**Kick-off: desktop egg code printer**

Our customer is an egg packing cooperative. It places machines on its member farms, runs them itself and pays for every repair. It needs a desktop inkjet printer that marks a date and farm code on each egg while the eggs stay in their tray. Hand stamping is too slow, and inline coders are too large for these rooms.

**The eggs**
- Pulp trays, 300 × 300 mm, with 30 eggs: six at 48 mm pitch by five at 52 mm. A full tray weighs up to 3 kg.
- Depending on egg and tray size, the lowest crown stands 55 to 80 mm above the surface under the tray. Within one tray, crown heights differ by up to 5 mm. Crown radius is about 18 mm.
- The steady force on a shell must not exceed 2 N.

**Printing**
- Food-grade ink in HP 45 format cartridges (12.7 mm swath), changed without tools.
- The nozzles must pass 2 to 6 mm from every crown.
- One tray in 15 s or less; 300 trays a day, 300 days a year, for five years.
- Codes arrive over the room's wireless network.

**Place and supply**
- Bench space 600 mm wide, 700 mm deep and 500 mm high, with all moving parts and cables inside it.
- No more than 16 kg. One person carries it between benches and will grip whatever stands up from it.
- An external 16.8 V supply; 35 W.
- The room is dusty and the machine is wiped down wet every day. A broken egg must not reach the electronics.

**Upkeep and business**
- Drive parts and bearings must be ordinary trade sizes, changed on site with hand tools.
- We expect to build 400 a year. This is a middle-priced machine, so cost matters, but a breakdown in the packing season costs the customer more than a slightly dearer part.

Processes and suppliers are open.

---

**Five millimetres between crowns**

The hardest lines in the brief are the print distance and the egg heights. If a head at fixed height clears the tallest egg by 2 mm, it passes the lowest by 2 + 5 = 7 mm, and the limit is 6. So the head has to follow each egg. A sensor and a motor could do it, but at 250 mm/s the next egg arrives after 48 / 250 = 0.19 s, and I would add a motor, a driver and something to calibrate. I let the egg lift the head instead: a shoe under the nozzles rides over the shell, and the head runs freely on a short vertical rail.

The head with its cartridge weighs 4.5 N, more than a shell may bear. Two long, soft springs carry 3.1 N of that, which leaves 1.4 N. They yield by 0.08 N/mm, so a lift of 2.7 mm gives 1.4 + 0.2 = 1.6 N.

Between eggs the head lies on a screw of the yoke that holds the springs' upper ends. Moving the yoke in its slots moves rest and springs together, so the force is the same at every height setting. The yoke takes the head through 45 mm.

The shoe is acetal, 68 × 50 mm. Its sole rises 8 mm towards each end on a 40 mm radius. A lift of 2.7 mm then starts on a slope of at most acos(1 − 2.7/40) = 21 degrees. Two runners touch the shell beside the print, and a channel 15 mm wide and 2.4 mm deep passes over the wet ink. An 18 mm crown stands 1.8 mm into that channel. With the nozzles set 5 mm above the lowest crown, the tallest passes at 2.7 mm.

**One head, five rows**

Six heads side by side would print a tray in one pass, but they need six cartridges, contact blocks and driver boards. One head makes five sweeps of 320 mm at 250 mm/s, 6.4 s. Five row changes at 0.45 s, 1.4 s for the table's return and 0.8 s for the head's bring the total to about 11 s. One head is enough.

Next, what moves from row to row. A travelling gantry over a still tray would save bench depth, but it carries a motor and its cable and must be kept square above the eggs. I move the tray on a table under a fixed bridge. When the table comes forward, the whole tray lies 56 mm ahead of the beam. Its rear edge is still under the head, so it is drawn out forwards, where the table has no fence. The price is depth: a 330 mm table with 306 mm of travel sweeps 636 mm, inside the 700.

The bridge opening is 440 × 107 mm. The table's top is 14 mm above the deck, which leaves 93 mm for eggs that reach 85.

**Two belts and their guides**

A screw of 8 mm lead would have to turn at 3000 rpm for the head's 400 mm/s, too fast for a small stepper. A 20-tooth GT2 pulley moves 40 mm a turn, so 600 rpm does it. Both axes use the same NEMA 17 motor, pulley, idler and open 6 mm belt, cut to 928 and 800 mm, so the customer stocks one set.

At 0.6 A each motor holds 0.165 N m, or 0.165 / 0.00637 = 26 N at the belt, which is also the belt's working pull. A jam stalls the motor before it hurts the belt.

- Table: 2.4 kg plus 3 kg of eggs at 1.05 m/s² needs 5.7 N. I allow 10 N with friction; 21 N is available at 200 mm/s.
- Head: 0.7 kg at 5 m/s² needs 3.5 N. I allow 8 N with wipers, cable and the climb over an egg; 14 N is available at 400 mm/s.

Profile rails for the table would need a flat, stiff seat, and the deck is 1.5 mm sheet. Two 8 mm rods, hardened and hard-chromed, hang from the deck at their ends only, so its flatness hardly matters. Loaded at mid span, a rod sags 1.2 mm even if its ends could tilt freely. The height is set over a loaded tray, so only the change from row to row counts.

The table's belt runs 185 mm left of the middle. At a full 26 N the twist is 26 × 185 / 70 = 69 N over the two rods, about 34 N on each ball bush, which is rated at 274 N.

The head hangs about 70 mm ahead of its guide, at most 7 N × 70 mm = 0.5 N m. One 12 mm miniature rail with a long block takes that moment as 500 / 12 = 42 N on each flank, against a rating of 3.72 kN, where round rods would need a second line. The rail hangs under the beam's top, sheltered from falling dust, and a steel tongue reaches out through a slot in the front to carry the head.

**Sheet, bar and no moulds**

At 400 a year I avoid moulds. Base, bridge, table and covers are laser-cut DC01, powder coated, and all but the flat bottom cover are folded. The corners of base, bridge and table are TIG welded and ground, so egg cannot collect in an open seam. The large sheets are not tumbled, and hands grip and wipe them, so their edges are brushed round and checked for burrs before coating. The bridge is 2 mm, the base shell and the bottom cover 1.5 mm. Flat T-shaped plates join the bridge to the base from outside with M4 screws. To take the bridge right off, its motor and switch leads must be unplugged inside the base.

Small blocks are milled from 6061. So is the head housing, which needs a close bay for the cartridge. It takes the most machining of any piece, and I accept that at this volume.

The cartridge tips in by hand under a spring plunger. Its 52 contact pins push with 52 × 0.35 = 18 N about 17 mm above the seat, 0.3 N m; the plunger holds with about 1 N m.

**Wires past moving parts**

The control board hangs under the deck on the right, about 50 mm to the side of the nearest table slot. The aerial stands outside the steel. Only the head needs a moving cable: five cores in drag-chain cable, with a round connector at each end, so it is replaced without opening the machine. Six strokes a tray make 6 × 300 × 300 × 5 = 2.7 million bends in five years, against a rating of 5 million. The start button also holds both motor drivers in reset while it is pressed.

**Putting it together**

Rods, bushes, cross plate and belt are built on the bench and bolted under the deck as one set. The table's legs drop through the slots from above. Rail, carriage, idler and belt go into the bridge while its back is open; then the cover closes it, and the motor is fitted from behind with its screws reached through the beam's front. The head follows, then the bottom cover and feet. For service, eight screws open the bridge once its belt is slack, and twelve open the base.

**Check against the brief**

- Tray, 3 kg: the drive and guides carry it. The bottom cover is the doubt, because the feet bolt to it. I estimate that a 1 mm sheet would start to yield at about 36 N on the table, against 30 N carried, and a hand leaning on the tray uses up those 6 N. So the cover is 1.5 mm thick: 1 kg heavier, but 2.25 times as strong in bending, which makes at least 2.25 × 36 = 81 N. To be tested.
- Crown heights 55 to 80 mm: met at head and bridge; the yoke covers 47 to 89, and the tallest egg passes 8 mm under the bridge. Missed at the head cable: its loop behind the beam is drawn 160 mm above the bench over the left column, where crowns can reach 77.5 + 85 = 162.5. It must be led clear of the eggs at every head position.
- Print distance 2 to 6 mm: to be tested. The geometry gives 2.7 to 5.0 at the crown, which leaves only 1 mm for the hand setting, changes in the rods' sag and play in the guides. The shell falls away by about 1 mm at the swath's edges, so legibility there is to be tested.
- Shell force 2 N: to be tested. Weight and springs give 1.6 N; the slide's drag, the cable's pull and the knock at first contact come on top.
- HP 45 cartridge, changed without tools: the change by hand is met, printing is missed. The head board's contacts must still be laid out to the contact block supplier's pad map before it can print.
- Tray time 15 s: met, about 11 s.
- Five years' duty: missed at the head cable. Its rating covers the number of bends, but only at the radius its maker states, commonly 45 mm or more for a 6 mm drag-chain cable. The loop is drawn with a bend of less than 15 mm radius and must be led wider. Shoe, springs, belts and bearings are to be tested.
- Wireless codes: range to be tested.
- Space: met. Width is 512 mm over the side screws, depth 636 mm over the table's travel, and height about 420 mm over the cable loop with the head fully raised.
- Mass 16 kg: met, 15 kg.
- Carrying by whatever stands up: missed. The bridge takes 147 N, or 74 N a side; to be tested with a jerk. The head stands higher and will be gripped too. There 147 N × 70 mm = 10.3 N m bends the tongue, 30 mm wide and 3 mm thick, with 229 N/mm², and its steel yields at 235. So the head's upper stop, one M3 screw, and everything from there to the beam, the tongue above all, must still be sized to lift the whole machine and pass the same jerk with the carriage free to run.
- 16.8 V, 35 W: the head takes 12 V × 1.2 A = 14.4 W at full stroke; total draw to be measured.
- Dust, wet wiping and a broken egg: missed. The board is out of line, but the deck slots have no seals, so bushes and rods can be soiled. Bare steel would soon rust there, hence the rods' hard chrome. The two miniature rails are still bare bearing steel and must become stainless. The beam's slot, screwdriver holes and underside, the vents under the board and the cable holes beside the table's motor and behind the left leg are open too and must be shielded or sealed. The deck slots still need rubber lips round the table's legs, with a drag of at most half the drive's spare 21 − 10 = 11 N. Their shape, rubber and fixing have to be worked out and the drag measured; then the machine is to be tested with dust, water and egg.
- Trade sizes and hand tools: met for motors, belts and bearings.
- Cost: not costed.

One more weak spot. If the head runs away at 400 mm/s, its rubber buffers give only 1.7 mm before the tongue meets the end of the slot. I estimate that they take a quarter of the energy and that the slot sees about 150 N. The slot must be lengthened until the rubber takes the whole blow, with the motor still pulling.

You will not find three things in the model that follows: a stop and tongue sized for lifting, the slot lips, and contacts laid out to the pad map. All three hold up its release. So do the cable's loop, the other openings, the bare rails and the beam's short slot.

design.py (build123d, millimetres) builds the pieces and their assembly, and ends with product, the parts list, where each made piece names the folder of its shop programs. Its other words: bodies: what moves as one, the first standing still; joins: how the copies of a body hold; joints: a tree, each at 0 in the pose drawn; holds_by: the pair that keeps a setting, or hand, or load; stops: copies that meet at the end of a range; couples: gears, screws, belts and cables; followers: pushed along until they touch; springs: their two ends; cables: drawn only; order: each copy with the way it comes from, and how far; show: about six seconds of the product at work; carries: the load of its use; yearly: how many are made in a year; spec: the ratings, loads, sizes and flows of such a product; drives: what moves each axis; tools: tool points with their payload. Part 1 of 3:

FILE: design.py
"""Desktop egg coder: a tray table (Y) under a bridge with one floating inkjet head (X, passive Z)."""
import math
from functools import cache

from build123d import *


RIGHT, LEFT, BACK, FRONT, UP, DOWN = (1, 0, 0), (-1, 0, 0), (0, 1, 0), (0, -1, 0), (0, 0, 1), (0, 0, -1)
SIDES = (-1, 1)
STANDING, HANGING = (Align.CENTER, Align.CENTER, Align.MIN), (Align.CENTER, Align.CENTER, Align.MAX)
FROM_ROOT = (Align.CENTER, Align.MIN)

# Sheet gauges; every inside bend radius is one thickness
THIN, THICK, HEAVY, COVER_T = 1.5, 2, 3, 1.5
SEAM = 0.2  # root gap at the corners of base, bridge and table, which are TIG welded shut and ground flush before coating; no weld metal is drawn
RELIEF = 1  # where a leg's flange ends; the weld fills it
SHEET_PLAY = 0.6  # between two folded and coated pieces that must not touch
CLEAR = {2: 2.4, 3: 3.4, 4: 4.5, 5: 5.5}  # clearance holes
M12_HOLE = 12.4  # for panel connectors with an M12 x 1 thread
SINK_D, FLAT_HEAD = 6.3, 5.5  # countersink and head of ISO 7046 M3
WASHER = (7, 3.2, 0.5)  # ISO 7089 M3
SPACER = (4, 2.2, 3)  # nylon, for M2
CLINCH = {3: (4.2, 6.3, 1.5), 4: (5.4, 7.9, 2), 5: (6.4, 8.7, 2)}  # self-clinching nuts: hole, body, height

# Base
BASE, BASE_H = 500, 50
BASE_LIP, SIDE_LIP_L = 18, 370
FOOT_D, FOOT_H, FOOT_SEAT = 25, 12, 3.4
DECK = FOOT_H + COVER_T + BASE_H
CEILING = DECK - THIN
LIP_LINE = BASE / 2 - 10  # the cover's screws
FEET = [(i * 236, j * 212) for i in SIDES for j in SIDES]
COVER_HOLES = [(x, j * LIP_LINE) for j in SIDES for x in (-225, -75, 75, 225)] + [(i * LIP_LINE, j * 75) for i in SIDES for j in SIDES]
DECK_SLOT_X, DECK_SLOT_W, DECK_SLOT_L = 124, 7, 422
BUTTON_X, BUTTON_DROP, BUTTON_TRAVEL = 191, 21, 2.5
DECK_SOCKET = (229, 143)
GROMMET_HOLE, GROMMET_BORE = 17.5, 14.3  # the leads' plugs pass through
DECK_GROMMETS = [(-230, 223), (-234.5, 90)]  # beside the Y motor, and inside the left leg
INLET_X, ROCKER_X, AERIAL_X, REAR_DROP = -236, 226, 196, 28  # on the rear wall
ROCKER_CUT = (19.2, 13)  # rocker switch 21 x 15
CLAMP_XS, SIDE_CLAMP_YS, HARNESS_LINE, HARNESS_Z = (-105, 0, 105), (155, -110), 243, 31  # the harness along the walls

# Drives: NEMA 17 motors
MOTOR_S, MOTOR_L, MOTOR_P, MOTOR_PILOT, SHAFT_D, SHAFT_L = 42.3, 48, 31, 22, 5, 24
BELT_PITCH, BELT_W, TEETH = 2, 6, 20
PITCH_R = TEETH * BELT_PITCH / (2 * math.pi)
BELT_BACK = 6.75  # from a pulley's axis to the belt's back
BELT_PLANE = 12.5  # from a motor's face to the belt's middle
IDLER_L = 10  # over its inner races
JAW_L, JAW_W, JAW_T, JAW_SCREWS = 24, 19, 4, 13
JAW_CHANNEL, JAW_SINK, JAW_GROOVE, JAW_GROOVES = 6.4, 0.6, (8, 1.5, 1.4), 13

# Y axis
TABLE_Y = -82
TABLE, TABLE_Z = 330, DECK + 12.5
FENCE_H, FENCE_ROOT, FENCE_TOP, FENCE_R = 42, 106, 85, 10
TABLE_SCREW_X, TABLE_SCREW_Y, TABLE_SINK = 114, 40, FLAT_HEAD  # only the heads' cones are sunk, which leaves a land in the sheet
ROD_D, ROD_X, SUPPORT_Y, SUPPORT_W, SUPPORT_T, SUPPORT_H, SUPPORT_P, SUPPORT_FOOT = 8, 148, 230, 42, 14, 20, 32, 6  # SK8 supports
ROD_L, ROD_Z, ROD_CHAMFER = 2 * SUPPORT_Y + SUPPORT_T, CEILING - SUPPORT_H, 0.5
BUSH_W, BUSH_L, BUSH_H, BUSH_HOLES, BUSH_Y = 34, 30, 11, (24, 18), 35  # SC8UU blocks
ROD_BUFFER_D, ROD_BUFFER_BORE, ROD_BUFFER_L = 16, 7.6, 20
Y_REACH = SUPPORT_Y - SUPPORT_T / 2 - ROD_BUFFER_L - BUSH_Y - BUSH_L / 2
CROSS_W, CROSS_Z = 2 * BUSH_Y + BUSH_L, ROD_Z - BUSH_H - HEAVY
TAB_X, TAB_W, TAB_H, TAB_SCREW_Y, TAB_SCREW_Z = DECK_SLOT_X - THICK / 2, 34, 24, 9, 16
BRACKET_H = TABLE_Z - CROSS_Z - HEAVY
Y_MOTOR, Y_CENTRES = (-192, 223), 380
Y_BELT_X, Y_BELT_Z, Y_IDLER = Y_MOTOR[0] + BELT_BACK, DECK - BELT_PLANE, Y_MOTOR[1] - Y_CENTRES
SLIDE_T, SLIDE_STUDS, STUD_HOLE = CEILING - Y_BELT_Z - IDLER_L / 2, (-22, -46), 6
SLIDE_SPAN, SLIDE_EYE = (-66, 10), (-60, 3.3)  # a spring balance in the eye draws the belt taut with 30 N while the nuts are tightened
SWITCH_P, SWITCH_T, SWITCH_CAM, LEVER_HINGE = 9.5, 6.4, 8.7, (-8.6, 7.6, 3.2)  # a cam passes SWITCH_CAM above the screws: the lever trips at 9.1 and may go to 8.3
Y_SWITCH = (ROD_X + BUSH_W / 2 + SWITCH_CAM, -193)
SHELF_DROP, SHELF_WEB, SHELF_STUDS = 15, 13, [(25, -8), (25, 8)]
SHELF_SETTING = 2  # slots let the switch be set this far to or from its cam

# Bridge: y from its front face, z from the deck
BRIDGE_Y, BRIDGE_H, BRIDGE_D, BRIDGE_CHAMFER, BRIDGE_LIP = 72, 160, 36, 11, 16
LEG_W, OPENING_H = 30, 107
BRIDGE_MID = BRIDGE_D / 2
BEAM_SLOT_L, BEAM_SLOT_H, BEAM_SLOT_Z = 370, 10, 141
X_MOTOR, X_AXIS_Z, X_CENTRES, ACCESS_D = -224.5, 128, 444, 7
X_IDLER, X_BELT_Y = X_MOTOR + X_CENTRES, BRIDGE_D + THIN - BELT_PLANE
LOCK_X, LOCK_P, LOCK_SLOT_X, LOCK_SLOT_L = 12.5, 25, 234, 14  # the idler block's lock screws
IDLER_BLOCK, IDLER_BLOCK_T, IDLER_BOSS = ((-8, 20), 35), X_BELT_Y - IDLER_L / 2 - THICK, (10, 12, 3)
TENSION_THREAD, TENSION_DRILL = 13, 15  # for the jack screw, turned until the free run sounds 50 Hz (15 N a strand); the lock screws then hold
TENSION_Y, X_SWITCH = 17, (-165.5, 129)
LIP_SCREW = 10.5  # from the outside to the cover's screws
BRIDGE_COVER_HOLES = [(x, BRIDGE_H - LIP_SCREW) for x in (-165, -55, 55, 165)] + [(i * (BASE / 2 - LIP_SCREW), z) for i in SIDES for z in (22, 94)]
COVER_GROMMET, CLIP_XS, CLIP_Z, BEAM_CLAMP = (-237.5, 70), (-10, 85, 180), 115, (-194, 121.5)
TEE_BAR, TEE_STEM = (76, 18), (22, 49)
TEE_LEG_HOLES, TEE_BASE_HOLES = [(0, 10), (0, 38)], [(-24, -9), (24, -9)]

# Miniature profile rails MGN12H and MGN9H
X_RAIL = dict(length=420, w=12, h=8, waist=10, pitch=25, first=10, sink=4.5, top=13, gap=3, block_w=27, block_l=45.4, steel_l=32.4, holes=(20, 20), deep=3.5)
Z_RAIL = dict(length=120, w=9, h=6.5, waist=7.4, pitch=20, first=7.5, sink=3.5, top=10, gap=2, block_w=20, block_l=39.9, steel_l=29.9, holes=(16, 15), deep=3)
X_RAIL_SCREWS = (-200, -100, 0, 100, 200)
X_BUFFER_X, X_BUFFER_Z, X_BUFFER_D = 196, 150.5, 10
X_REACH = X_BUFFER_X - X_BUFFER_D / 2 - X_RAIL["block_l"] / 2

# Carriage; the upright's heights count from its lower end
HEAD_X = -136.5
TONGUE_Z = BRIDGE_H - THICK - X_RAIL["top"]
BELT_BLOCK, BELT_BLOCK_SEAT, BELT_BLOCK_BORE, CAM_EDGE = 32, 2, 6.5, -3
CAM_T, PAD_T = TONGUE_Z - HEAVY - X_SWITCH[1] - SWITCH_CAM, TONGUE_Z - HEAVY - X_AXIS_Z - BELT_BACK
UPRIGHT_W, UPRIGHT_H, UPRIGHT_T, UPRIGHT_Y, UPRIGHT_Z = 44, 127, 4, -9, 111
TONGUE_W = 30
TONGUE_X = (UPRIGHT_W - TONGUE_W) / 2  # tongue and rail block lie right of the head's middle, so that the shoe runs clear of the tray's left column
BLOCK_X = HEAD_X + TONGUE_X
Z_RAIL_FOOT = 9
Z_RAIL_HOLES = [Z_RAIL_FOOT + Z_RAIL["first"] + k * Z_RAIL["pitch"] for k in range(6)]
LOW_STOP, HIGH_STOP, STOP_D, STOP_BORE, STOP_H = 6, Z_RAIL_HOLES[4], 5.5, 3.2, 6.5
HIGH_STOP_H = STOP_H - Z_RAIL["h"] + Z_RAIL["sink"]
YOKE_SLOT_X, YOKE_SLOT, YOKE_Z = 17.5, (41, 119), 76
UPRIGHT_HOLES = [(i * YOKE_SLOT_X, z) for i in SIDES for z in (6, 21)]  # a key reaches them beside the head
YOKE_W, YOKE_H, HOOK_X, HOOK_D, HOOK_NECK = 66, 14, 28.5, 4, (3.2, 4.8)  # a spring hangs on the neck between nut and screw head

# Head: y from the housing's back, z from its underside
HEAD_Z = 74.5  # above the deck, hanging in its springs
HEAD_W, HEAD_H, HEAD_D, HEAD_TOP_D, HEAD_KNEE, HEAD_BROW = 28, 142, 53, 39, 42, 110
HEAD_WALL, HEAD_ROOF, HEAD_FLOOR, HEAD_CHAMFER, HEAD_EASE, ROOM_D = 2, 3, 6, 1, (0.3, 10), 15
BAY_W, BAY_FLOOR, BAY_TOP, BAY_BACK = 19.6, 10, 102, -18.5
POCKET_R, SEAT_D, LINTEL_D, SOCKET_ROOF, RELIEF_TOP = 4.2, 14.8, 22, 7, 50
SEAT_EDGE, SEAT_Z = -45, 12  # the ledge on which the cartridge stands and tips
SEAT_R = 1.6  # the corners of the bay's mouth keep a mill's radius
SILL_SLOTS, SILL_TOP, SILL_SINK = [(-8.5, 2, 2), (-4.8, 2, 2), (0, 3, 4), (4.8, 2, 2), (8.5, 2, 2)], 8, 1.8  # x, width, lower end
CARTRIDGE_W, CONTACT_Y, SNOUT_Y, CARTRIDGE_FRONT, CARTRIDGE_TOP, RIDGE_Y, RIDGE_Z = 19, -20.5, -41.5, -81.5, 91, -28.2, 93  # HP 45 format
NOZZLE_Y, NOZZLE_Z = (CONTACT_Y + SNOUT_Y) / 2, -1.5
RIDGE_FLANK = math.radians(30)
PLUNGER_D, PLUNGER_L, PLUNGER_LIP, BALL_D, BALL_STROKE = 8, 22, 1.2, 3.5, 3  # its nose is a ball-ended pin of long stroke
# The nose bears on the ridge's flank with 17 N, 1 N m against the pins' 0.32, and rises 1.2 more to let go.
# A cartridge 0.5 taller still passes the plunger's body and one 0.5 lower is still pressed, so it is set once, to a gauge on the seat.
BALL_PRESSED, BALL_BELOW_CREST = 0.7, 1.2
PLUNGER_Y = RIDGE_Y - BALL_BELOW_CREST * math.cos(RIDGE_FLANK) - BALL_D / 2 * math.sin(RIDGE_FLANK)
PLUNGER_Z = RIDGE_Z - BALL_BELOW_CREST * math.sin(RIDGE_FLANK) - BALL_D / 2 * (1 - math.cos(RIDGE_FLANK)) + BALL_STROKE - BALL_PRESSED
Z_BLOCK = 72.5
CHEEK_HOLES = [(-43.5, 46.5), (-24, 23.5), (-24, 46.5), (-43.5, 23.5)]  # the right cheek has screws in the first two only
CHEEK_FOOT, CHEEK_TOP_D = 2, 34.5
POST, POST_D, POST_BORE, POST_L, POST_NECK, POST_GROOVE = (-20.5, 13), 7, 3.1, 11, 4.8, (8, 10)
HEAD_SOCKET_Y, LAMP, LAMP_HOLE, PLUG_H, SOCKET_TAIL = -29, (-5.5, -9.5), 3.1, 55, 12
REST_XS, REST_H, REST_T = (-21, -5.5), 15, 9  # the block by which the head rests on the left yoke screw
REST_Z = UPRIGHT_Z + YOKE_Z + STOP_D / 2 - HEAD_Z
REST_HOLES = [(-8.5, REST_Z + z) for z in (4, 11)]
# The springs carry 3.1 N of the head's 4.5 and yield by 0.08 N/mm; it stays on its rest with 1.4 N, or 1 N when the ink is used up
SPRING_D, SPRING_WIRE, SPRING_COILS, SPRING_FREE = 6.2, 0.55, 102.25, 72  # the quarter coil sets the two hooks at right angles

# Shoe: a dish whose sole is curved up on all four sides; the plate that carries it lies sunk in its top
SHOE_L, SHOE_W, SHOE_R, SOLE_Z, SHOE_LIP = 68, 50, 14, -6, 1.5
SHOE_FLAT, SHOE_RISE, SIDE_FLAT, SIDE_RISE = 20, 8, 18, 5  # along the row, and across it
SHOE_TOP = SOLE_Z + SHOE_RISE + SHOE_LIP
CHANNEL_W, CHANNEL_DEPTH, RUNNER_R = 15, 2.4, 2  # a shell's crown stands 1.8 into the channel and 2.7 under the nozzles
SNOUT_WINDOW, INK_WINDOW = (20, 22), (10, 15)
PLATE_L, PLATE_W, PLATE_R, PLATE_PLAY = 31, 42, 3, 0.3
WING_W, WING_L, WING_ANGLE, WING_SCREW = 16, 11, 25, 6.2
SOLE_HOLES, SOLE_SINK = [(0, -47), (-7, -15), (7, -15)], 6.7  # the heads lie 0.2 below the face

# Boards, with their JST sockets as (ways, x, y); only the supply has a two-way XH plug
BOARD_T, STANDOFF_L, XH_PITCH, XH_MATED = 1.6, 12, 2.5, 10
MOTION_AT, MOTION_W, MOTION_SPAN, MOTION_P = (211.5, 78.5), 64, (-55, 49), 45
MOTION_SOCKETS = {"supply": (2, -23, 43), "x home": (3, -12, 43), "y home": (3, 24, -49), "x motor": (4, 20, 43), "y motor": (4, 3, 43), "button": (4, 9, -49), "head": (5, -20, -49)}
AERIAL_JACK = (5, 4)  # U.FL, on the radio module
HEAD_BOARD, HEAD_BOARD_Y, HEAD_BOARD_Z, HEAD_BOARD_HOLES = (22, 114), SPACER[2] - ROOM_D, 7, (4, 40, 90)
HEAD_SOCKETS = {"head": (5, -3.6, 107), "lamp": (2, 6.8, 107)}  # PH, side entry, on the face that the open back shows
PH_PITCH, PH_H, PH_BODY, PH_MATED = 2, 4.8, (-1.4, 6.2), 8.2
PINS_Z, PIN_BLOCK, PIN_PITCH, PIN_COUNT = 22, (16, 27), (3.5, 2), (4, 13)
WEB_HOLES = [HEAD_BOARD_Z + z for z in HEAD_BOARD_HOLES]


# ---------------------------------------------------------------- features

def aim(at, z, x=None):
    """A place whose z axis points along z."""
    return Location(Plane(at, x_dir=x, z_dir=z))


def grid(a, b):
    """The corners of a rectangle a x b about the origin."""
    return [(i * a / 2, j * b / 2) for i in SIDES for j in SIDES]


def holes(d, depth, along, mouths):
    """Plain holes from their mouths along one direction."""
    with Locations(*[aim(mouth, along) for mouth in mouths]):
        Cylinder(d / 2, depth, align=STANDING, mode=Mode.SUBTRACT)


def countersinks(d, along, mouths):
    """Countersinks of 90 degrees for M3."""
    with Locations(*[aim(mouth, along) for mouth in mouths]):
        Cone(d / 2, CLEAR[3] / 2, (d - CLEAR[3]) / 2, align=STANDING, mode=Mode.SUBTRACT)


def disc(d, z0, z1, mode=Mode.ADD):
    with Locations((0, 0, z0)):
        Cylinder(d / 2, z1 - z0, align=STANDING, mode=mode)


def hexagon(flats, z0, z1, mode=Mode.ADD):
    with BuildSketch(Plane.XY.offset(z0)) as outline:
        RegularPolygon(flats / 2, 6, major_radius=False)
    extrude(outline.sketch, z1 - z0, mode=mode)


def brick(xs, ys, zs, mode=Mode.ADD):
    with Locations((sum(xs) / 2, sum(ys) / 2, sum(zs) / 2)):
        Box(*(abs(b - a) for a, b in (xs, ys, zs)), mode=mode)


def span(width, middle=0):
    return middle - width / 2, middle + width / 2


def profile(corners, plane=Plane.XY):
    """A sketch through corners (x, y), or (x, y, radius) where they are rounded."""
    turning = sum(a[0] * b[1] - b[0] * a[1] for a, b in zip(corners, corners[1:] + corners[:1]))
    with BuildSketch(plane) as outline:
        Polygon(*[c[:2] for c in corners[::1 if turning > 0 else -1]], align=None)
        for x, y, radius in (c for c in corners if len(c) == 3):
            fillet(outline.vertices().sort_by_distance((x, y, 0))[0], radius)
    return outline.sketch


def mirrored(half):
    """The corners of an outline that is symmetric in x."""
    return half + [(-c[0], *c[1:]) for c in half[::-1]]


def sheet_edge(at, out, inside):
    """The edge where a flat ends: its middle on the outer face, the way out of the flat, and the side that it folds to."""
    return Plane(at, x_dir=Vector(out).cross(Vector(inside)), z_dir=inside)


def after_bend(edge, t, angle):
    """The plane of the leg that follows a bend on that edge."""
    return Plane(edge.location * Pos(0, 0, 2 * t) * Rot(angle, 0, 0) * Pos(0, 0, -2 * t))


def bend(edge, width, t, angle=90):
    """A bend on a sheet's edge; gives the plane of the leg that follows."""
    section = Plane(edge.location * Pos(0, 0, t / 2) * Rot(90, 0, 0)) * Face.make_rect(width, t)
    revolve(section, Axis(edge.from_local_coords((0, 0, 2 * t)), edge.x_dir), angle)
    return after_bend(edge, t, angle)


def leg(root, width, length, t, corner=0):
    """A rectangular flat after a bend; gives its far edge."""
    tip = (width / 2, length, corner) if corner else (width / 2, length)
    extrude(profile(mirrored([(width / 2, 0), tip]), root), t)
    return Plane(root.location * Pos(0, length, 0))


# ---------------------------------------------------------------- base

@cache
def make_base_shell():
    """Origin: the middle of the deck's top."""
    flat, wall, lip, between = BASE - 4 * THIN, BASE_H - 4 * THIN, BASE_LIP - 2 * THIN, BASE - 2 * (THIN + SEAM)
    with BuildPart() as shell:
        Box(flat, flat, THIN, align=HANGING)
        for out in (FRONT, BACK):
            foot = leg(bend(sheet_edge(Vector(out) * flat / 2, out, DOWN), flat - 2 * SEAM, THIN), between, wall, THIN)
            leg(bend(foot, between, THIN), between, lip, THIN, 2)
        for out in (LEFT, RIGHT):  # reliefs end these lips short of the corners, for the brake's punch
            foot = leg(bend(sheet_edge(Vector(out) * flat / 2, out, DOWN), BASE, THIN), BASE, wall, THIN)
            leg(bend(foot, SIDE_LIP_L, THIN), SIDE_LIP_L, lip, THIN, 2)
            for j in SIDES:
                near, far = j * (SIDE_LIP_L / 2 + THIN), j * BASE / 2
                extrude(profile([(near, 0), (far, 0), (far, 2 * THIN), (near, 2 * THIN)], foot), THIN)
        for i in SIDES:
            brick(span(DECK_SLOT_W, i * DECK_SLOT_X), span(DECK_SLOT_L), (-THIN, 0), Mode.SUBTRACT)
            holes(CLINCH[4][0], THIN, (-i, 0, 0), [(i * BASE / 2, BRIDGE_Y + BRIDGE_MID + y, z) for y, z in TEE_BASE_HOLES])
        holes(CLEAR[5], THIN, DOWN, [(x + i * SUPPORT_P / 2, y, 0) for x, y in grid(2 * ROD_X, 2 * SUPPORT_Y) for i in SIDES])
        holes(MOTOR_PILOT + 0.5, THIN, DOWN, [(*Y_MOTOR, 0)])  # NEMA 17 face
        holes(CLEAR[3], THIN, DOWN, [(Y_MOTOR[0] + x, Y_MOTOR[1] + y, 0) for x, y in grid(MOTOR_P, MOTOR_P)])
        holes(GROMMET_HOLE, THIN, DOWN, [(x, y, 0) for x, y in DECK_GROMMETS])
        holes(M12_HOLE, THIN, DOWN, [(*DECK_SOCKET, 0)])
        holes(CLINCH[3][0], THIN, DOWN, [(MOTION_AT[0] + x, MOTION_AT[1] + y, 0) for x, y in grid(MOTION_P, MOTION_P)])
        holes(16.4, THIN, BACK, [(BUTTON_X, -BASE / 2, -BUTTON_DROP)])  # 16 mm push button
        holes(M12_HOLE, THIN, FRONT, [(INLET_X, BASE / 2, -REAR_DROP)])  # DC inlet
        holes(6.6, THIN, FRONT, [(AERIAL_X, BASE / 2, -REAR_DROP / 2)])  # SMA bulkhead
        brick(span(ROCKER_CUT[0], ROCKER_X), (BASE / 2 - THIN, BASE / 2), span(ROCKER_CUT[1], -REAR_DROP), Mode.SUBTRACT)
        for x, y in grid(2 * ROD_X, 2 * SUPPORT_Y):  # the rod supports pass the lips
            brick(span(SUPPORT_W + 4, x), span(SUPPORT_T + 2, y), (-BASE_H, THIN - BASE_H), Mode.SUBTRACT)
        for j in SIDES:  # a key passes the lips to the screws of the Y motor and the motion board
            holes(ACCESS_D, THIN, UP, [(Y_MOTOR[0] + j * MOTOR_P / 2, Y_MOTOR[1] + MOTOR_P / 2, -BASE_H)])
            brick(span(ACCESS_D, MOTION_AT[0] + MOTION_P / 2), span(ACCESS_D, MOTION_AT[1] + j * MOTION_P / 2), (-BASE_H, THIN - BASE_H), Mode.SUBTRACT)
        holes(CLINCH[3][0], THIN, UP, [(x, y, -BASE_H) for x, y in COVER_HOLES])
    return shell.part


@cache
def make_bottom_cover():
    with BuildPart() as cover:
        with BuildSketch():
            RectangleRounded(BASE - 1, BASE - 4 * THIN, 4)  # the side walls stand on it beside the feet
            with Locations(MOTION_AT), GridLocations(1, 10, 1, 8):  # vents under the motor drivers
                SlotOverall(26, 3, mode=Mode.SUBTRACT)
        extrude(amount=COVER_T)
        holes(CLEAR[3] + 0.4, COVER_T, UP, [(x, y, 0) for x, y in COVER_HOLES])
        holes(CLINCH[5][0], COVER_T, UP, [(x, y, 0) for x, y in FEET])
    return cover.part


@cache
def make_tee_plate():
    """Origin: on the line where leg and deck meet."""
    (bar_w, bar_h), (stem_w, stem_h) = TEE_BAR, TEE_STEM
    with BuildPart() as tee:
        extrude(profile(mirrored([(bar_w / 2, -bar_h, 2), (bar_w / 2, 0, 2), (stem_w / 2, 0, 2), (stem_w / 2, stem_h, 2)])), THICK)
        holes(CLEAR[4], THICK, UP, [(x, y, 0) for x, y in TEE_LEG_HOLES + TEE_BASE_HOLES])
    return tee.part


# ---------------------------------------------------------------- Y axis

@cache
def make_table():
    """Origin: the middle of the underside."""
    half, edge, rise = TABLE / 2, TABLE / 2 - 2 * THIN, FENCE_H - 2 * THIN
    # each fence: its side, the way to its corner, and how far its bend and its leg stay back from that corner
    fences = [(LEFT, FRONT, 0, 0), *[(out, BACK, 2 * THIN + SEAM, THIN + SEAM) for out in (LEFT, RIGHT)], (BACK, LEFT, 0, 0), (BACK, RIGHT, 0, 0)]
    with BuildPart() as table:
        extrude(profile([(-edge, -half), (edge, -half, 2), (edge, edge), (-edge, edge)]), THIN)
        for out, way, relief, gap in fences:
            width = FENCE_ROOT - relief
            root = bend(sheet_edge(Vector(out) * edge + Vector(way) * (half - relief - width / 2), out, UP), width, THIN)
            s, corner = round(root.x_dir.dot(Vector(way))), width / 2 + relief
            top = (s * corner, rise, FENCE_R) if way == FRONT else (s * (corner - gap), rise)
            extrude(profile([(-s * width / 2, 0), (s * (corner - gap), 0), top, (s * (corner - FENCE_TOP), rise, FENCE_R)], root), THIN)
        screws = [(x, y, THIN) for x, y in grid(2 * TABLE_SCREW_X, 2 * TABLE_SCREW_Y)]
        holes(CLEAR[3], THIN, DOWN, screws)
        countersinks(TABLE_SINK, DOWN, screws)
    return table.part


@cache
def make_table_bracket():
    """Origin: on top, over the outer face of the leg that passes the deck's slot."""
    outer = DECK_SLOT_X + THICK / 2
    with BuildPart() as bracket:
        brick((-20, -2 * THICK), span(CROSS_W), (-THICK, 0))
        leg(bend(sheet_edge((-2 * THICK, 0, 0), RIGHT, DOWN), CROSS_W, THICK), CROSS_W, BRACKET_H - 2 * THICK, THICK, 2)
        holes(CLINCH[3][0], THICK, DOWN, [(TABLE_SCREW_X - outer, j * TABLE_SCREW_Y, 0) for j in SIDES])
        holes(CLINCH[4][0], THICK, LEFT, [(0, j * TAB_SCREW_Y, CROSS_Z + TAB_SCREW_Z - TABLE_Z) for j in SIDES])
    return bracket.part


@cache
def make_cross_plate():
    """Ties the four bushes; its tabs take the table brackets and the belt. Origin: the middle of the underside."""
    tab_root, belt_root = TAB_X - 2 * HEAVY, Y_BELT_X + 2 * HEAVY
    with BuildPart() as plate:
        with BuildSketch():
            Rectangle(2 * ROD_X + BUSH_W, CROSS_W)
            RectangleRounded(190, 56, 10, mode=Mode.SUBTRACT)
        extrude(amount=HEAVY)
        for i in SIDES:
            brick((i * (tab_root - HEAVY), i * BASE / 2), span(2 * BUSH_Y - BUSH_L), (0, HEAVY), Mode.SUBTRACT)
            brick((i * (tab_root - HEAVY), i * tab_root), span(TAB_W), (0, HEAVY))
            leg(bend(sheet_edge((i * tab_root, 0, 0), (i, 0, 0), UP), TAB_W, HEAVY), TAB_W, TAB_H - 2 * HEAVY, HEAVY, 3)
            holes(CLEAR[4], HEAVY, (-i, 0, 0), [(i * TAB_X, j * TAB_SCREW_Y, TAB_SCREW_Z) for j in SIDES])
        brick((belt_root, -ROD_X), span(BUSH_L, BUSH_Y), (0, HEAVY))
        leg(bend(sheet_edge((belt_root, BUSH_Y, 0), LEFT, UP), BUSH_L, HEAVY), BUSH_L, Y_BELT_Z + JAW_W / 2 - CROSS_Z - 2 * HEAVY, HEAVY, 3)
        holes(3, HEAVY, RIGHT, [(Y_BELT_X, BUSH_Y, Y_BELT_Z - CROSS_Z + k * JAW_SCREWS / 2) for k in SIDES])
        holes(CLEAR[4], HEAVY, UP, [(x + u, y + v, 0) for x, y in grid(2 * ROD_X, 2 * BUSH_Y) for u, v in grid(*BUSH_HOLES)])
    return plate.part


@cache
def make_guide_rod():
    with BuildPart() as rod:
        Cylinder(ROD_D / 2, ROD_L)  # 8 h6, for LM8UU ball bushes
        chamfer(rod.edges().filter_by(GeomType.CIRCLE), ROD_CHAMFER)
    return rod.part


@cache
def make_sleeve(d, bore, length):
    with BuildPart() as sleeve:
        disc(d, 0, length)
        disc(bore, 0, length, Mode.SUBTRACT)
    return sleeve.part


def make_rod_buffer():
    return make_sleeve(ROD_BUFFER_D, ROD_BUFFER_BORE, ROD_BUFFER_L)


@cache
def make_idler_slide():
    """Origin: the idler's axis, on the underside."""
    with BuildPart() as slide:
        with BuildSketch():
            with Locations((0, sum(SLIDE_SPAN) / 2)):
                RectangleRounded(20, SLIDE_SPAN[1] - SLIDE_SPAN[0], 4)
            with Locations(*[(0, y) for y in SLIDE_STUDS]):
                SlotOverall(15, STUD_HOLE, rotation=90, mode=Mode.SUBTRACT)
        extrude(amount=SLIDE_T)
        holes(4, SLIDE_T, UP, [(0, 0, 0)])
        holes(SLIDE_EYE[1], SLIDE_T, UP, [(0, SLIDE_EYE[0], 0)])
    return slide.part


@cache
def make_switch_bracket():
    """Origin: between the switch's screws, on the shelf's underside."""
    width = 30
    with BuildPart() as bracket:
        brick((-5, SHELF_WEB - 2 * THICK), span(width), (0, THICK))
        leg(bend(sheet_edge((SHELF_WEB - 2 * THICK, 0, 0), RIGHT, UP), width, THICK), width, SHELF_DROP - 4 * THICK, THICK)
        leg(bend(sheet_edge((SHELF_WEB - THICK, 0, SHELF_DROP - 2 * THICK), UP, RIGHT), width, THICK), width, 18, THICK, 3)
        holes(2, THICK, UP, [(0, j * SWITCH_P / 2, 0) for j in SIDES])
        with BuildSketch(Plane.XY.offset(SHELF_DROP)):
            with Locations(*SHELF_STUDS):
                SlotCenterToCenter(2 * SHELF_SETTING, STUD_HOLE)
        extrude(amount=-THICK, mode=Mode.SUBTRACT)
    return bracket.part


@cache
def make_belt_jaw():
    """Squeezes both ends of a belt and holds six GT2 teeth of each. Origin: the middle of its seat."""
    length, width, depth = JAW_GROOVE
    with BuildPart() as jaw:
        with BuildSketch():
            RectangleRounded(JAW_L, JAW_W, 2)
        extrude(amount=-JAW_T)
        Box(JAW_L, JAW_CHANNEL, JAW_SINK, align=HANGING, mode=Mode.SUBTRACT)
        with BuildSketch():
            with GridLocations(BELT_PITCH, 1, JAW_GROOVES, 1):
                SlotOverall(length, width, rotation=90)
        extrude(amount=-depth, mode=Mode.SUBTRACT)
        holes(CLEAR[3], JAW_T, DOWN, [(0, j * JAW_SCREWS / 2, 0) for j in SIDES])
    return jaw.part


# ---------------------------------------------------------------- bridge and X axis

@cache
def make_bridge():
    """One blank, folded back from the portal face. Origin: that face, on the deck, in the middle."""
    r, outer, inner, shoulder = 2 * THICK, BASE / 2, BASE / 2 - LEG_W, BASE / 2 - BRIDGE_CHAMFER
    setback = r * math.tan(math.radians(22.5))
    top_end, depth, skirt = shoulder - setback, BRIDGE_D - r, 8
    side_h = BRIDGE_H - BRIDGE_CHAMFER - setback - skirt - SEAM
    flap = BRIDGE_D - THICK - SEAM  # the corner flaps reach forward to the face

    def flange_with_lips(root, width, lips):
        leg(root, width, depth, THICK)
        for middle, length in lips:  # for the rear cover
            at = Plane(root.location * Pos(middle, depth - r, 0))
            extrude(profile(mirrored([(length / 2, 0), (length / 2, -THICK), (length / 2 + THICK, -THICK), (length / 2 + THICK, r)]), at), THICK, mode=Mode.SUBTRACT)
            leg(bend(at, length, THICK), length, BRIDGE_LIP - r, THICK, 2)

    with BuildPart() as bridge:
        face = [(inner, OPENING_H, 1), (inner, 0), (outer - r, 0),
                (outer - r, side_h), (outer - r - RELIEF, side_h), (outer - r - RELIEF, side_h + RELIEF), (outer, side_h + RELIEF),
                (outer, BRIDGE_H - BRIDGE_CHAMFER, r), (shoulder + THICK, BRIDGE_H - THICK), (top_end + SEAM, BRIDGE_H - THICK), (top_end + SEAM, BRIDGE_H - r)]
        extrude(profile(mirrored(face), Plane.XZ), -THICK)
        top = bend(sheet_edge((0, 0, BRIDGE_H - r), UP, BACK), 2 * top_end, THICK)
        flange_with_lips(top, 2 * top_end, [(0, 350)])
        for i in SIDES:
            root = bend(sheet_edge((i * top_end, BRIDGE_D - (depth - SEAM) / 2, BRIDGE_H), (i, 0, 0), DOWN), depth - SEAM, THICK, 45)  # round the chamfered corner
            edge = leg(Plane(Pos(0, (depth - SEAM - flap) / 2, 0) * root.location), flap, BRIDGE_CHAMFER * math.sqrt(2) - 2 * setback, THICK)
            leg(bend(edge, flap, THICK, 45), flap, skirt, THICK)
            side = bend(sheet_edge((i * (outer - r), 0, side_h / 2), (i, 0, 0), BACK), side_h, THICK)
            flange_with_lips(side, side_h, [(i * (z - side_h / 2), 20) for x, z in BRIDGE_COVER_HOLES if x * i > inner])
            holes(CLINCH[4][0], THICK, (-i, 0, 0), [(i * outer, BRIDGE_MID + y, z) for y, z in TEE_LEG_HOLES])
        with BuildSketch(Plane.XZ):
            with Locations((0, BEAM_SLOT_Z)):
                Rectangle(BEAM_SLOT_L, BEAM_SLOT_H)
            with Locations((LOCK_SLOT_X, X_AXIS_Z)), GridLocations(1, LOCK_P, 1, 2):
                SlotOverall(LOCK_SLOT_L, CLEAR[4])
            with Locations((X_MOTOR, X_AXIS_Z)), GridLocations(MOTOR_P, MOTOR_P, 2, 2):  # a driver reaches the motor's screws
                Circle(ACCESS_D / 2)
            with Locations(X_SWITCH), GridLocations(SWITCH_P, 1, 2, 1):
                Circle(1)
        extrude(amount=-THICK, mode=Mode.SUBTRACT)
        holes(CLINCH[3][0], THICK, DOWN, [(x, BRIDGE_MID, BRIDGE_H) for x in X_RAIL_SCREWS])
        holes(CLINCH[3][0], THICK, FRONT, [(x, BRIDGE_D, z) for x, z in BRIDGE_COVER_HOLES])
        holes(CLEAR[4], THICK, LEFT, [(outer, TENSION_Y, X_AXIS_Z)])
    return bridge.part


@cache
def make_bridge_cover():
    """Closes beam and legs from behind, and carries the X motor. Origin: its inner face, on the deck."""
    outer, root, foot, wall_top = BASE / 2, BASE / 2 - LEG_W + 2 * THIN, SHEET_PLAY, OPENING_H - THIN
    with BuildPart() as cover:
        outline = [(root + 1, OPENING_H), (root + 1, wall_top), (root, wall_top), (root, foot), (outer, foot),
                   (outer, BRIDGE_H - BRIDGE_CHAMFER, 2 * THICK), (outer - BRIDGE_CHAMFER, BRIDGE_H, 2 * THICK)]
        extrude(profile(mirrored(outline), Plane.XZ), -THIN)
        for i in SIDES:  # the legs' inner walls
            edge = sheet_edge((i * root, THIN, (foot + wall_top) / 2), (-i, 0, 0), FRONT)
            leg(bend(edge, wall_top - foot, THIN), wall_top - foot, BRIDGE_D - THICK - SHEET_PLAY - THIN, THIN)
        holes(MOTOR_PILOT + 0.5, THIN, BACK, [(X_MOTOR, 0, X_AXIS_Z)])  # NEMA 17 face
        holes(CLEAR[3], THIN, BACK, [(X_MOTOR + x, 0, X_AXIS_Z + z) for x, z in grid(MOTOR_P, MOTOR_P)])
        holes(CLEAR[3] + 0.4, THIN, BACK, [(x, 0, z) for x, z in BRIDGE_COVER_HOLES])
        holes(CLEAR[4], THIN, BACK, [(i * X_BUFFER_X, 0, X_BUFFER_Z) for i in SIDES])
        holes(CLINCH[4][0], THIN, BACK, [(x, 0, CLIP_Z) for x in CLIP_XS])
        holes(GROMMET_HOLE, THIN, BACK, [(COVER_GROMMET[0], 0, COVER_GROMMET[1])])
    return cover.part


@cache
def make_idler_block():
    """Origin: the idler's axis, on the face that slides along the beam."""
    ((start, end), width), (boss_l, boss_w, boss_h) = IDLER_BLOCK, IDLER_BOSS
    with BuildPart() as block:
        with BuildSketch():
            with Locations(((start + end) / 2, 0)):
                RectangleRounded(end - start, width, 3)
        extrude(amount=IDLER_BLOCK_T)
        brick((end - boss_l, end), span(boss_w), (IDLER_BLOCK_T, IDLER_BLOCK_T + boss_h))
        holes(4, IDLER_BLOCK_T, UP, [(0, 0, 0)] + [(LOCK_X, j * LOCK_P / 2, 0) for j in SIDES])
        for d, depth in ((4, TENSION_THREAD), (3.3, TENSION_DRILL)):
            holes(d, depth, LEFT, [(end, 0, TENSION_Y - THICK)])
    return block.part


@cache
def make_belt_block():
    """The belt's seat, and the cam of the home switch. Origin: under the rail block's middle; z points down."""
    with BuildPart() as block:
        with BuildSketch():
            with Locations((0, 1)):
                RectangleRounded(BELT_BLOCK, BELT_BLOCK, 1)
        extrude(amount=PAD_T)
        brick(span(BELT_BLOCK), (-BELT_BLOCK, CAM_EDGE), (CAM_T, PAD_T), Mode.SUBTRACT)
        holes(CLEAR[3], PAD_T, UP, [(x, y, 0) for x, y in grid(*X_RAIL["holes"])])  # MGN12H block
        holes(BELT_BLOCK_BORE, PAD_T, UP, [(x, y, BELT_BLOCK_SEAT) for x, y in grid(*X_RAIL["holes"])])
        holes(3, PAD_T, UP, [(0, X_BELT_Y - BRIDGE_MID + j * JAW_SCREWS / 2, 0) for j in SIDES])
    return block.part


@cache
def make_carriage_bracket():
    """Its tongue reaches through the beam's slot. Origin: on the tongue, under the rail block's middle."""
    front, drop = UPRIGHT_Y + UPRIGHT_T - BRIDGE_MID, TONGUE_Z - UPRIGHT_Z
    with BuildPart() as bracket:
        extrude(profile(mirrored([(TONGUE_W / 2, front + 2 * HEAVY), (TONGUE_W / 2, 15, 2)])), -HEAVY)
        bend(sheet_edge((0, front + 2 * HEAVY, 0), FRONT, DOWN), TONGUE_W, HEAVY)
        right, left, root, shoulder = TONGUE_W / 2, TONGUE_W / 2 - UPRIGHT_W, -2 * HEAVY, -2.5 * HEAVY
        apron = [(right, root), (right, -drop, 2), (left, -drop, 2), (left, shoulder, 2), (-right, shoulder), (-right, root)]
        extrude(profile(apron, Plane.XZ.offset(-front)), -HEAVY)
        holes(CLEAR[3], HEAVY, DOWN, [(x, y, 0) for x, y in grid(*X_RAIL["holes"])])  # MGN12H block
        holes(3, HEAVY, BACK, [(x - TONGUE_X, front, z - drop) for x, z in UPRIGHT_HOLES])
    return bracket.part


# ---------------------------------------------------------------- Z slide and head

@cache
def make_upright():
    """Lies flat, its front face at z = 0 and its length along y."""
    with BuildPart() as upright:
        with BuildSketch():
            RectangleRounded(UPRIGHT_W, UPRIGHT_H, 2, align=FROM_ROOT)
            with Locations(*[(i * YOKE_SLOT_X, sum(YOKE_SLOT) / 2) for i in SIDES]):
                SlotCenterToCenter(YOKE_SLOT[1] - YOKE_SLOT[0], CLEAR[3], rotation=90, mode=Mode.SUBTRACT)
        extrude(amount=-UPRIGHT_T)
        holes(3, UPRIGHT_T, DOWN, [(0, y, 0) for y in [LOW_STOP, *Z_RAIL_HOLES]])  # MGN9 rail
        holes(CLEAR[3], UPRIGHT_T, DOWN, [(x, y, 0) for x, y in UPRIGHT_HOLES])
    return upright.part


def make_low_stop():
    return make_sleeve(STOP_D, STOP_BORE, STOP_H)


def make_high_stop():
    return make_sleeve(STOP_D, STOP_BORE, HIGH_STOP_H)


@cache
def make_spring_yoke():
    with BuildPart() as yoke:
        with BuildSketch():
            RectangleRounded(YOKE_W, YOKE_H, 3)
        extrude(amount=-HEAVY)
        for d, x in ((3, YOKE_SLOT_X), (HOOK_D, HOOK_X)):
            holes(d, HEAVY, DOWN, [(i * x, 0, 0) for i in SIDES])
    return yoke.part


@cache
def make_spring_post():
    with BuildPart() as post:
        disc(POST_D, 0, POST_GROOVE[0])
        disc(POST_NECK, *POST_GROOVE)
        disc(POST_D, POST_GROOVE[1], POST_L)
        disc(POST_BORE, 0, POST_L, Mode.SUBTRACT)
    return post.part


def make_spring():
    return make_sleeve(SPRING_D, SPRING_D - 2 * SPRING_WIRE, SPRING_L)


@cache
def make_head_bracket():
    """A channel round the housing, in the housing's coordinates."""
    half, top = HEAD_W / 2 - THIN, HEAD_H - 1
    height, middle = top - CHEEK_FOOT, (top + CHEEK_FOOT) / 2
    with BuildPart() as bracket:
        brick((-half, half), (0, THIN), (CHEEK_FOOT, top))
        for i in SIDES:
            bend(sheet_edge((i * half, THIN, middle), (i, 0, 0), FRONT), height, THIN)
            cheek = [(-THIN, CHEEK_FOOT), (-THIN, top), (-CHEEK_TOP_D, top, 7), (0.5 - HEAD_D, HEAD_KNEE, 40), (0.5 - HEAD_D, CHEEK_FOOT, 7)]
            extrude(profile(cheek, Plane.YZ.offset(i * HEAD_W / 2)), i * THIN)
            holes(CLEAR[3], THIN, (i, 0, 0), [(i * HEAD_W / 2, y, z) for y, z in [*CHEEK_HOLES, POST]])
        holes(CLEAR[3], THIN, BACK, [(x, 0, Z_BLOCK + z) for z, x in grid(*Z_RAIL["holes"])])  # MGN9H block
        holes(CLEAR[3], THIN, BACK, [(x, 0, z) for x, z in REST_HOLES])
    return bracket.part


@cache
def make_head_rest():
    """On the bracket's back, in the housing's coordinates. The yoke thus sets the head's height."""
    with BuildPart() as rest:
        brick(REST_XS, (THIN, THIN + REST_T), (REST_Z, REST_Z + REST_H))
        fillet(rest.edges().filter_by(Axis.Y), 1)
        holes(3, REST_T, BACK, [(x, THIN, z) for x, z in REST_HOLES])
    return rest.part


def pocket(plane, width, ends, radius):
    """The mouth of a milled pocket in the housing's middle."""
    with BuildSketch(plane) as mouth:
        with Locations((0, sum(ends) / 2)):
            RectangleRounded(width, ends[1] - ends[0], radius)
    return mouth.sketch


@cache
def housing_pockets():
    """Each pocket's mouth and how far it runs along its plane's normal."""
    front = Plane.XZ.offset(HEAD_D)
    return {
        "bay": (pocket(front, BAY_W, (SEAT_Z, BAY_TOP), POCKET_R), -HEAD_D - CONTACT_Y),  # HP 45 cartridge
        "contact relief": (pocket(front, BAY_W, (SEAT_Z, RELIEF_TOP), POCKET_R), -HEAD_D - BAY_BACK),
        "seat": (pocket(front, BAY_W, (SEAT_Z, SEAT_Z + 8), SEAT_R), -SEAT_D),
        "sill": (pocket(front, BAY_W, (BAY_FLOOR, BAY_FLOOR + 8), SEAT_R), -HEAD_D - SEAT_EDGE),
        "lintel": (pocket(front, BAY_W, (BAY_TOP - 8, BAY_TOP), SEAT_R), -LINTEL_D),
        "snout window": (pocket(Plane.XY, BAY_W, (SNOUT_Y, BAY_BACK), SEAT_R), SEAT_D),
        "board room": (pocket(Plane.XZ, HEAD_W - 2 * HEAD_WALL, (HEAD_FLOOR, HEAD_H - HEAD_ROOF), POCKET_R), ROOM_D),
        "connector room": (pocket(Plane.XZ, HEAD_W - 2 * HEAD_WALL, (BAY_TOP + PLUNGER_D, HEAD_H - SOCKET_ROOF), POCKET_R), HEAD_TOP_D - HEAD_WALL),
        "pin window": (pocket(Plane.XZ, PIN_BLOCK[0] + 2, span(PIN_BLOCK[1] + 2, HEAD_BOARD_Z + PINS_Z), 2.2), -BAY_BACK),
    }


@cache
def make_head_housing():
    """Its back is closed by the bracket. Origin: the middle of its lower rear edge."""
    pockets = housing_pockets().values()
    with BuildPart() as housing:
        side = [(0, 0), (0, HEAD_H), (-HEAD_TOP_D, HEAD_H, 2), (-HEAD_TOP_D, HEAD_BROW, 40), (-HEAD_D, HEAD_KNEE, 40), (-HEAD_D, 0)]
        extrude(profile(side, Plane.YZ), HEAD_W / 2, both=True)
        chamfer(housing.faces().filter_by(Axis.X).edges(), HEAD_CHAMFER)  # all round; at the back it clears the bracket's bends
        for i in SIDES:  # eased where the cheeks are too stiff to give
            brick((i * (HEAD_W / 2 - HEAD_EASE[0]), i * HEAD_W), (-HEAD_EASE[1], 0), (0, HEAD_H), Mode.SUBTRACT)
        for mouth, depth in pockets:
            extrude(mouth, depth, mode=Mode.SUBTRACT)
        brick(span(BAY_W), (-HEAD_D, -HEAD_TOP_D), (BAY_TOP - 2 * POCKET_R, HEAD_H), Mode.SUBTRACT)  # the brow, between the bay's rims
        with BuildSketch(Plane.XZ.offset(HEAD_D)):
            for x, width, low in SILL_SLOTS:
                with Locations((x, (low + SILL_TOP) / 2)):
                    SlotOverall(SILL_TOP - low, width, rotation=90)
        extrude(amount=-SILL_SINK, mode=Mode.SUBTRACT)
        holes(2, -CONTACT_Y, FRONT, [(0, 0, z) for z in WEB_HOLES])
        holes(12, SOCKET_ROOF, DOWN, [(0, HEAD_SOCKET_Y, HEAD_H)])  # M12 x 1: the connector screws in from outside
        holes(PLUNGER_D, PLUNGER_D + 2, UP, [(0, PLUNGER_Y, BAY_TOP - 1)])
        holes(LAMP_HOLE, HEAD_ROOF, DOWN, [(*LAMP, HEAD_H)])
        for i in SIDES:
            holes(3, HEAD_W / 4, (-i, 0, 0), [(i * HEAD_W / 2, y, z) for y, z in [*CHEEK_HOLES, POST]])
        for d, depth in ((3, HEAD_FLOOR), (2.5, HEAD_FLOOR + 1.2)):
            holes(d, depth, UP, [(x, y, 0) for x, y in SOLE_HOLES])
    return housing.part


def wing_edge(side):
    """Where the shoe plate's flat ends, on its underside."""
    return sheet_edge((side * PLATE_L / 2, 0, -THICK), (side, 0, 0), UP)


def wing_hole(side):
    """The middle of a wing's hole, on its underside; z points up through the wing."""
    return after_bend(wing_edge(side), THICK, WING_ANGLE).location * Pos(0, WING_SCREW, 0)

@cache
def make_shoe_plate():
    """Its wings turn up with the shoe's ends. Origin: over the nozzles, on the housing's underside."""
    screws = [(x, y - NOZZLE_Y, -THICK) for x, y in SOLE_HOLES]
    with BuildPart() as plate:
        with BuildSketch():
            RectangleRounded(PLATE_L, PLATE_W, PLATE_R)
            RectangleRounded(*SNOUT_WINDOW, 1.5, mode=Mode.SUBTRACT)
        extrude(amount=-THICK)
        for i in SIDES:
            leg(bend(wing_edge(i), WING_W, THICK, WING_ANGLE), WING_W, WING_L, THICK, PLATE_R)
            with Locations(wing_hole(i)):
                disc(CLINCH[3][0], 0, THICK, Mode.SUBTRACT)
        holes(CLEAR[3], THICK, UP, screws)
        countersinks(SOLE_SINK, UP, screws)
    return plate.part


def shoe_plan():
    with BuildSketch(Plane.XY.offset(SOLE_Z)) as plan:
        RectangleRounded(SHOE_L, SHOE_W, SHOE_R)
        RectangleRounded(*INK_WINDOW, 2.5, mode=Mode.SUBTRACT)
    return plan.sketch


def plate_seat():
    return pocket(Plane.XY, PLATE_L + 2 * PLATE_PLAY, span(PLATE_W + 2 * PLATE_PLAY), PLATE_R)


def sole_radius(length, flat, rise):
    """Of the arc that leaves the sole's flat and has risen so far at the rim."""
    return (((length - flat) / 2) ** 2 + rise ** 2) / (2 * rise)


def saddle(z):
    """The two corners of the wings' slope that starts from the level z and ends on the shoe's top."""
    angle = math.radians(WING_ANGLE)
    foot = PLATE_L / 2 + (THICK - z) * math.tan(angle / 2)
    return [(foot, z), (foot + (SHOE_TOP - z) / math.tan(angle), SHOE_TOP)]


def channel_section(plane):
    """Across the row, from the sole up: flanks of 45 degrees, rounded into runners and roof."""
    mouth, beyond = CHANNEL_W / 2, CHANNEL_W / 2 + RUNNER_R / 2
    return profile(mirrored([(beyond, -1), (beyond, 0), (mouth, 0, RUNNER_R), (mouth - CHANNEL_DEPTH, CHANNEL_DEPTH, RUNNER_R)]), plane)


def shoe_screw(side):
    """Where a wing's screw enters the channel's roof; z points out of the shoe."""
    hole, radius = Plane(wing_hole(side)), sole_radius(SHOE_L, SHOE_FLAT, SHOE_RISE)
    centre = hole.to_local_coords(Vector(side * SHOE_FLAT / 2, 0, SOLE_Z + radius))
    return aim(hole.origin + hole.z_dir * (centre.Z - math.sqrt((radius - CHANNEL_DEPTH) ** 2 - centre.Y ** 2)), -hole.z_dir)


@cache
def make_shoe():
    """Two runners ride over the shells; the channel between them follows their curve and clears the wet print. Origin: as the plate's."""
    radius = sole_radius(SHOE_L, SHOE_FLAT, SHOE_RISE)
    with BuildPart() as channel:
        extrude(channel_section(Plane((0, 0, SOLE_Z), x_dir=BACK, z_dir=RIGHT)), SHOE_FLAT / 2, both=True)
        for i in SIDES:
            start = Plane((i * SHOE_FLAT / 2, 0, SOLE_Z), x_dir=BACK, z_dir=RIGHT)
            revolve(channel_section(start), Axis(start.origin + Vector(0, 0, radius), (0, -i, 0)), 45)
        brick(span(2 * SHOE_L), span(SHOE_W), (SHOE_TOP - SHOE_LIP, radius), Mode.SUBTRACT)
    with BuildPart() as shoe:
        extrude(shoe_plan(), SHOE_TOP - SOLE_Z)
        for plane, length, flat, rise in ((Plane.XZ, SHOE_L, SHOE_FLAT, SHOE_RISE), (Plane.YZ, SHOE_W, SIDE_FLAT, SIDE_RISE)):
            r = sole_radius(length, flat, rise)
            with BuildSketch(plane):
                with Locations((0, SOLE_Z + r)):
                    SlotCenterToCenter(flat, 2 * r)
            extrude(amount=SHOE_L, both=True, mode=Mode.INTERSECT)
        add(channel.part, mode=Mode.SUBTRACT)
        for z, width in ((0, SHOE_W), (-THICK, WING_W + 2 * THICK)):  # for the housing, and for the plate's wings
            extrude(profile(mirrored(saddle(z)), Plane.XZ), width / 2, both=True, mode=Mode.SUBTRACT)
        extrude(plate_seat(), -THICK, mode=Mode.SUBTRACT)
        for screw in map(shoe_screw, SIDES):
            holes(CLEAR[3], SHOE_RISE, -screw.z_axis.direction, [screw.position])
            countersinks(SOLE_SINK, -screw.z_axis.direction, [screw.position])
            holes(SOLE_SINK, CHANNEL_DEPTH, screw.z_axis.direction, [screw.position])
    return shoe.part


@cache
def make_motion_board():
    with BuildPart() as board:
        brick(span(MOTION_W), MOTION_SPAN, (0, BOARD_T))
        holes(3.2, BOARD_T, UP, [(x, y, 0) for x, y in grid(MOTION_P, MOTION_P)])
    return board.part


@cache
def make_head_board():
    with BuildPart() as board:
        with BuildSketch():
            RectangleRounded(*HEAD_BOARD, 3, align=FROM_ROOT)
        extrude(amount=BOARD_T)
        holes(2.4, BOARD_T, UP, [(0, y, 0) for y in HEAD_BOARD_HOLES])
    return board.part


# ---------------------------------------------------------------- bought: fasteners

@cache
def make_cap_screw(d, length):
    """ISO 4762."""
    head, key = {2: (3.8, 1.5), 3: (5.5, 2.5), 4: (7, 3), 5: (8.5, 4)}[d]
    with BuildPart() as screw:
        disc(head, 0, d)
        chamfer(screw.edges().sort_by(Axis.Z)[-1], d / 10)
        disc(d, -length, 0)
        hexagon(key, 0.45 * d, d, Mode.SUBTRACT)
    return screw.part


@cache
def make_button_screw(d, length):
    """ISO 7380."""
    head, high, key = {3: (5.7, 1.65, 2), 4: (7.6, 2.2, 2.5)}[d]
    with BuildPart() as screw:
        disc(head, 0, high)
        fillet(screw.edges().sort_by(Axis.Z)[-1], 0.85 * high)
        disc(d, -length, 0)
        hexagon(key, 0.3 * high, high, Mode.SUBTRACT)
    return screw.part


def cross_recess(size, top):
    for xs, ys in ((span(size), span(0.7)), (span(0.7), span(size))):
        brick(xs, ys, (top - 1, top), Mode.SUBTRACT)


@cache
def make_flat_screw(length):
    """ISO 7046 M3."""
    with BuildPart() as screw:
        Cone(1.5, SINK_D / 2, SINK_D / 2 - 1.5, align=HANGING)
        disc(FLAT_HEAD, -length, 0, Mode.INTERSECT)
        disc(3, -length, 0)
        cross_recess(2.8, 0)
    return screw.part


@cache
def make_shoulder_screw():
    with BuildPart() as screw:
        disc(8, IDLER_L, IDLER_L + 4)
        disc(SHAFT_D - 0.02, 0, IDLER_L)
        disc(4, -5.5, 0)
        hexagon(2.5, IDLER_L + 1.5, IDLER_L + 4, Mode.SUBTRACT)
    return screw.part


@cache
def make_nut(d, flats, high):
    with BuildPart() as nut:
        hexagon(flats, 0, high)
        disc(d, 0, high, Mode.SUBTRACT)
    return nut.part


@cache
def make_lock_nut():
    """ISO 7040 M5."""
    with BuildPart() as nut:
        disc(7.5, 0, 6.2)
        chamfer(nut.edges().sort_by(Axis.Z)[-1], 0.55)
        hexagon(8, 0, 4.7)
        disc(5, 0, 6.2, Mode.SUBTRACT)
    return nut.part


@cache
def make_flange_nut():
    with BuildPart() as nut:
        disc(10, 0, 1.2)
        hexagon(7, 0, 4.5)
        disc(4, 0, 4.5, Mode.SUBTRACT)
    return nut.part


@cache
def make_clinch_nut(d):
    shank, body, high = CLINCH[d]
    with BuildPart() as nut:
        disc(body, 0, high)
        disc(shank, -0.9, 0)
        disc(d, -0.9, high, Mode.SUBTRACT)
    return nut.part


@cache
def make_weld_stud():
    with BuildPart() as stud:
        disc(5.5, -0.03, 0.8)  # the flange melts into the sheet
        disc(4, 0, 12)
    return stud.part


def make_plunger_body():
    """Nose on z = 0, socket toward -z."""
    with BuildPart() as body:
        disc(PLUNGER_D, -PLUNGER_L, 0)
        chamfer(body.edges().filter_by(GeomType.CIRCLE), 0.8)
        disc(BALL_D + 0.1, -PLUNGER_LIP, 0, Mode.SUBTRACT)
        disc(BALL_D + 1.3, -16.6, -PLUNGER_LIP, Mode.SUBTRACT)
        hexagon(2.5, -PLUNGER_L, 2.5 - PLUNGER_L, Mode.SUBTRACT)
    return body.part


def make_plunger_ball():
    with BuildPart() as ball:
        disc(BALL_D, -PLUNGER_LIP, BALL_STROKE - BALL_D / 2)
        with Locations((0, 0, BALL_STROKE - BALL_D / 2)):
            Sphere(BALL_D / 2)
        disc(BALL_D + 1.1, -PLUNGER_LIP - 1.6, -PLUNGER_LIP)  # its collar stops under the body's lip
    return ball.part


# ---------------------------------------------------------------- bought: drives and guides

@cache
def make_motor():
    """Flange at z = 0, shaft toward +z, socket toward -y."""
    with BuildPart() as motor:
        for z, length, corner in ((0, 8, 3.5), (-8, MOTOR_L - 17, 5), (9 - MOTOR_L, 9, 3.5)):  # front cap, stator, rear cap
            with BuildSketch(Plane.XY.offset(z)) as section:
                Rectangle(MOTOR_S, MOTOR_S)
                chamfer(section.vertices(), corner)
            extrude(amount=-length)
        disc(MOTOR_PILOT, 0, 2)
        disc(SHAFT_D + 0.1, -MOTOR_L, 2, Mode.SUBTRACT)
        disc(9, -MOTOR_L, 2 - MOTOR_L, Mode.SUBTRACT)
        holes(3, 4.5, DOWN, [(x, y, 0) for x, y in grid(MOTOR_P, MOTOR_P)])
        holes(5.6, 1.2, UP, [(x, y, -MOTOR_L) for x, y in grid(MOTOR_P, MOTOR_P)])
    return motor.part


@cache
def make_motor_shaft():
    with BuildPart() as shaft:
        disc(SHAFT_D, 2 - MOTOR_L, SHAFT_L)
        chamfer(shaft.edges().sort_by(Axis.Z)[-1], 0.3)
        brick(span(SHAFT_D), (2, SHAFT_D), (SHAFT_L - 15, SHAFT_L), Mode.SUBTRACT)
    return shaft.part


@cache
def make_motor_plug():
    with BuildPart() as plug:
        brick(span(16), (-MOTOR_S / 2 - 3, -MOTOR_S / 2), span(6, 5 - MOTOR_L))
        brick(span(13.5), (-MOTOR_S / 2 - 5, -MOTOR_S / 2), span(4.5, 5 - MOTOR_L))
    return plug.part


def toothed_rim(z0, z1):
    with BuildSketch(Plane.XY.offset(z0)) as rim:
        Circle(PITCH_R - 0.26)
        with PolarLocations(PITCH_R - 0.55, TEETH):
            Polygon((0.45, 0.8), (-0.45, 0.45), (-0.45, -0.45), (0.45, -0.8), align=None, mode=Mode.SUBTRACT)
    extrude(rim.sketch, z1 - z0)


@cache
def make_pulley():
    with BuildPart() as pulley:
        disc(16, 0, 8)
        toothed_rim(8, 15)
        disc(16, 15, 16)
        disc(SHAFT_D, 0, 16, Mode.SUBTRACT)
        for way in (RIGHT, BACK):
            holes(3, 8, way, [(0, 0, 3.5)])
    return pulley.part


@cache
def make_set_screw():
    with BuildPart() as screw:
        disc(3, -5, 0)
        hexagon(1.5, -2, 0, Mode.SUBTRACT)
    return screw.part


@cache
def make_idler():
    with BuildPart() as idler:
        disc(18, 0.5, 1.5)
        toothed_rim(1.5, IDLER_L - 1.5)
        disc(18, IDLER_L - 1.5, IDLER_L - 0.5)
        disc(7.1, 0, IDLER_L, Mode.SUBTRACT)
        for z in (2, IDLER_L - 4):
            disc(8.6, z - 0.05, z + 2.05, Mode.SUBTRACT)
    return idler.part


@cache
def make_idler_races():
    with BuildPart() as races:
        disc(7, 0, IDLER_L)
        for z in (2, IDLER_L - 4):  # the two rows of balls
            disc(8.5, z, z + 2)
        disc(SHAFT_D, 0, IDLER_L, Mode.SUBTRACT)
    return races.part
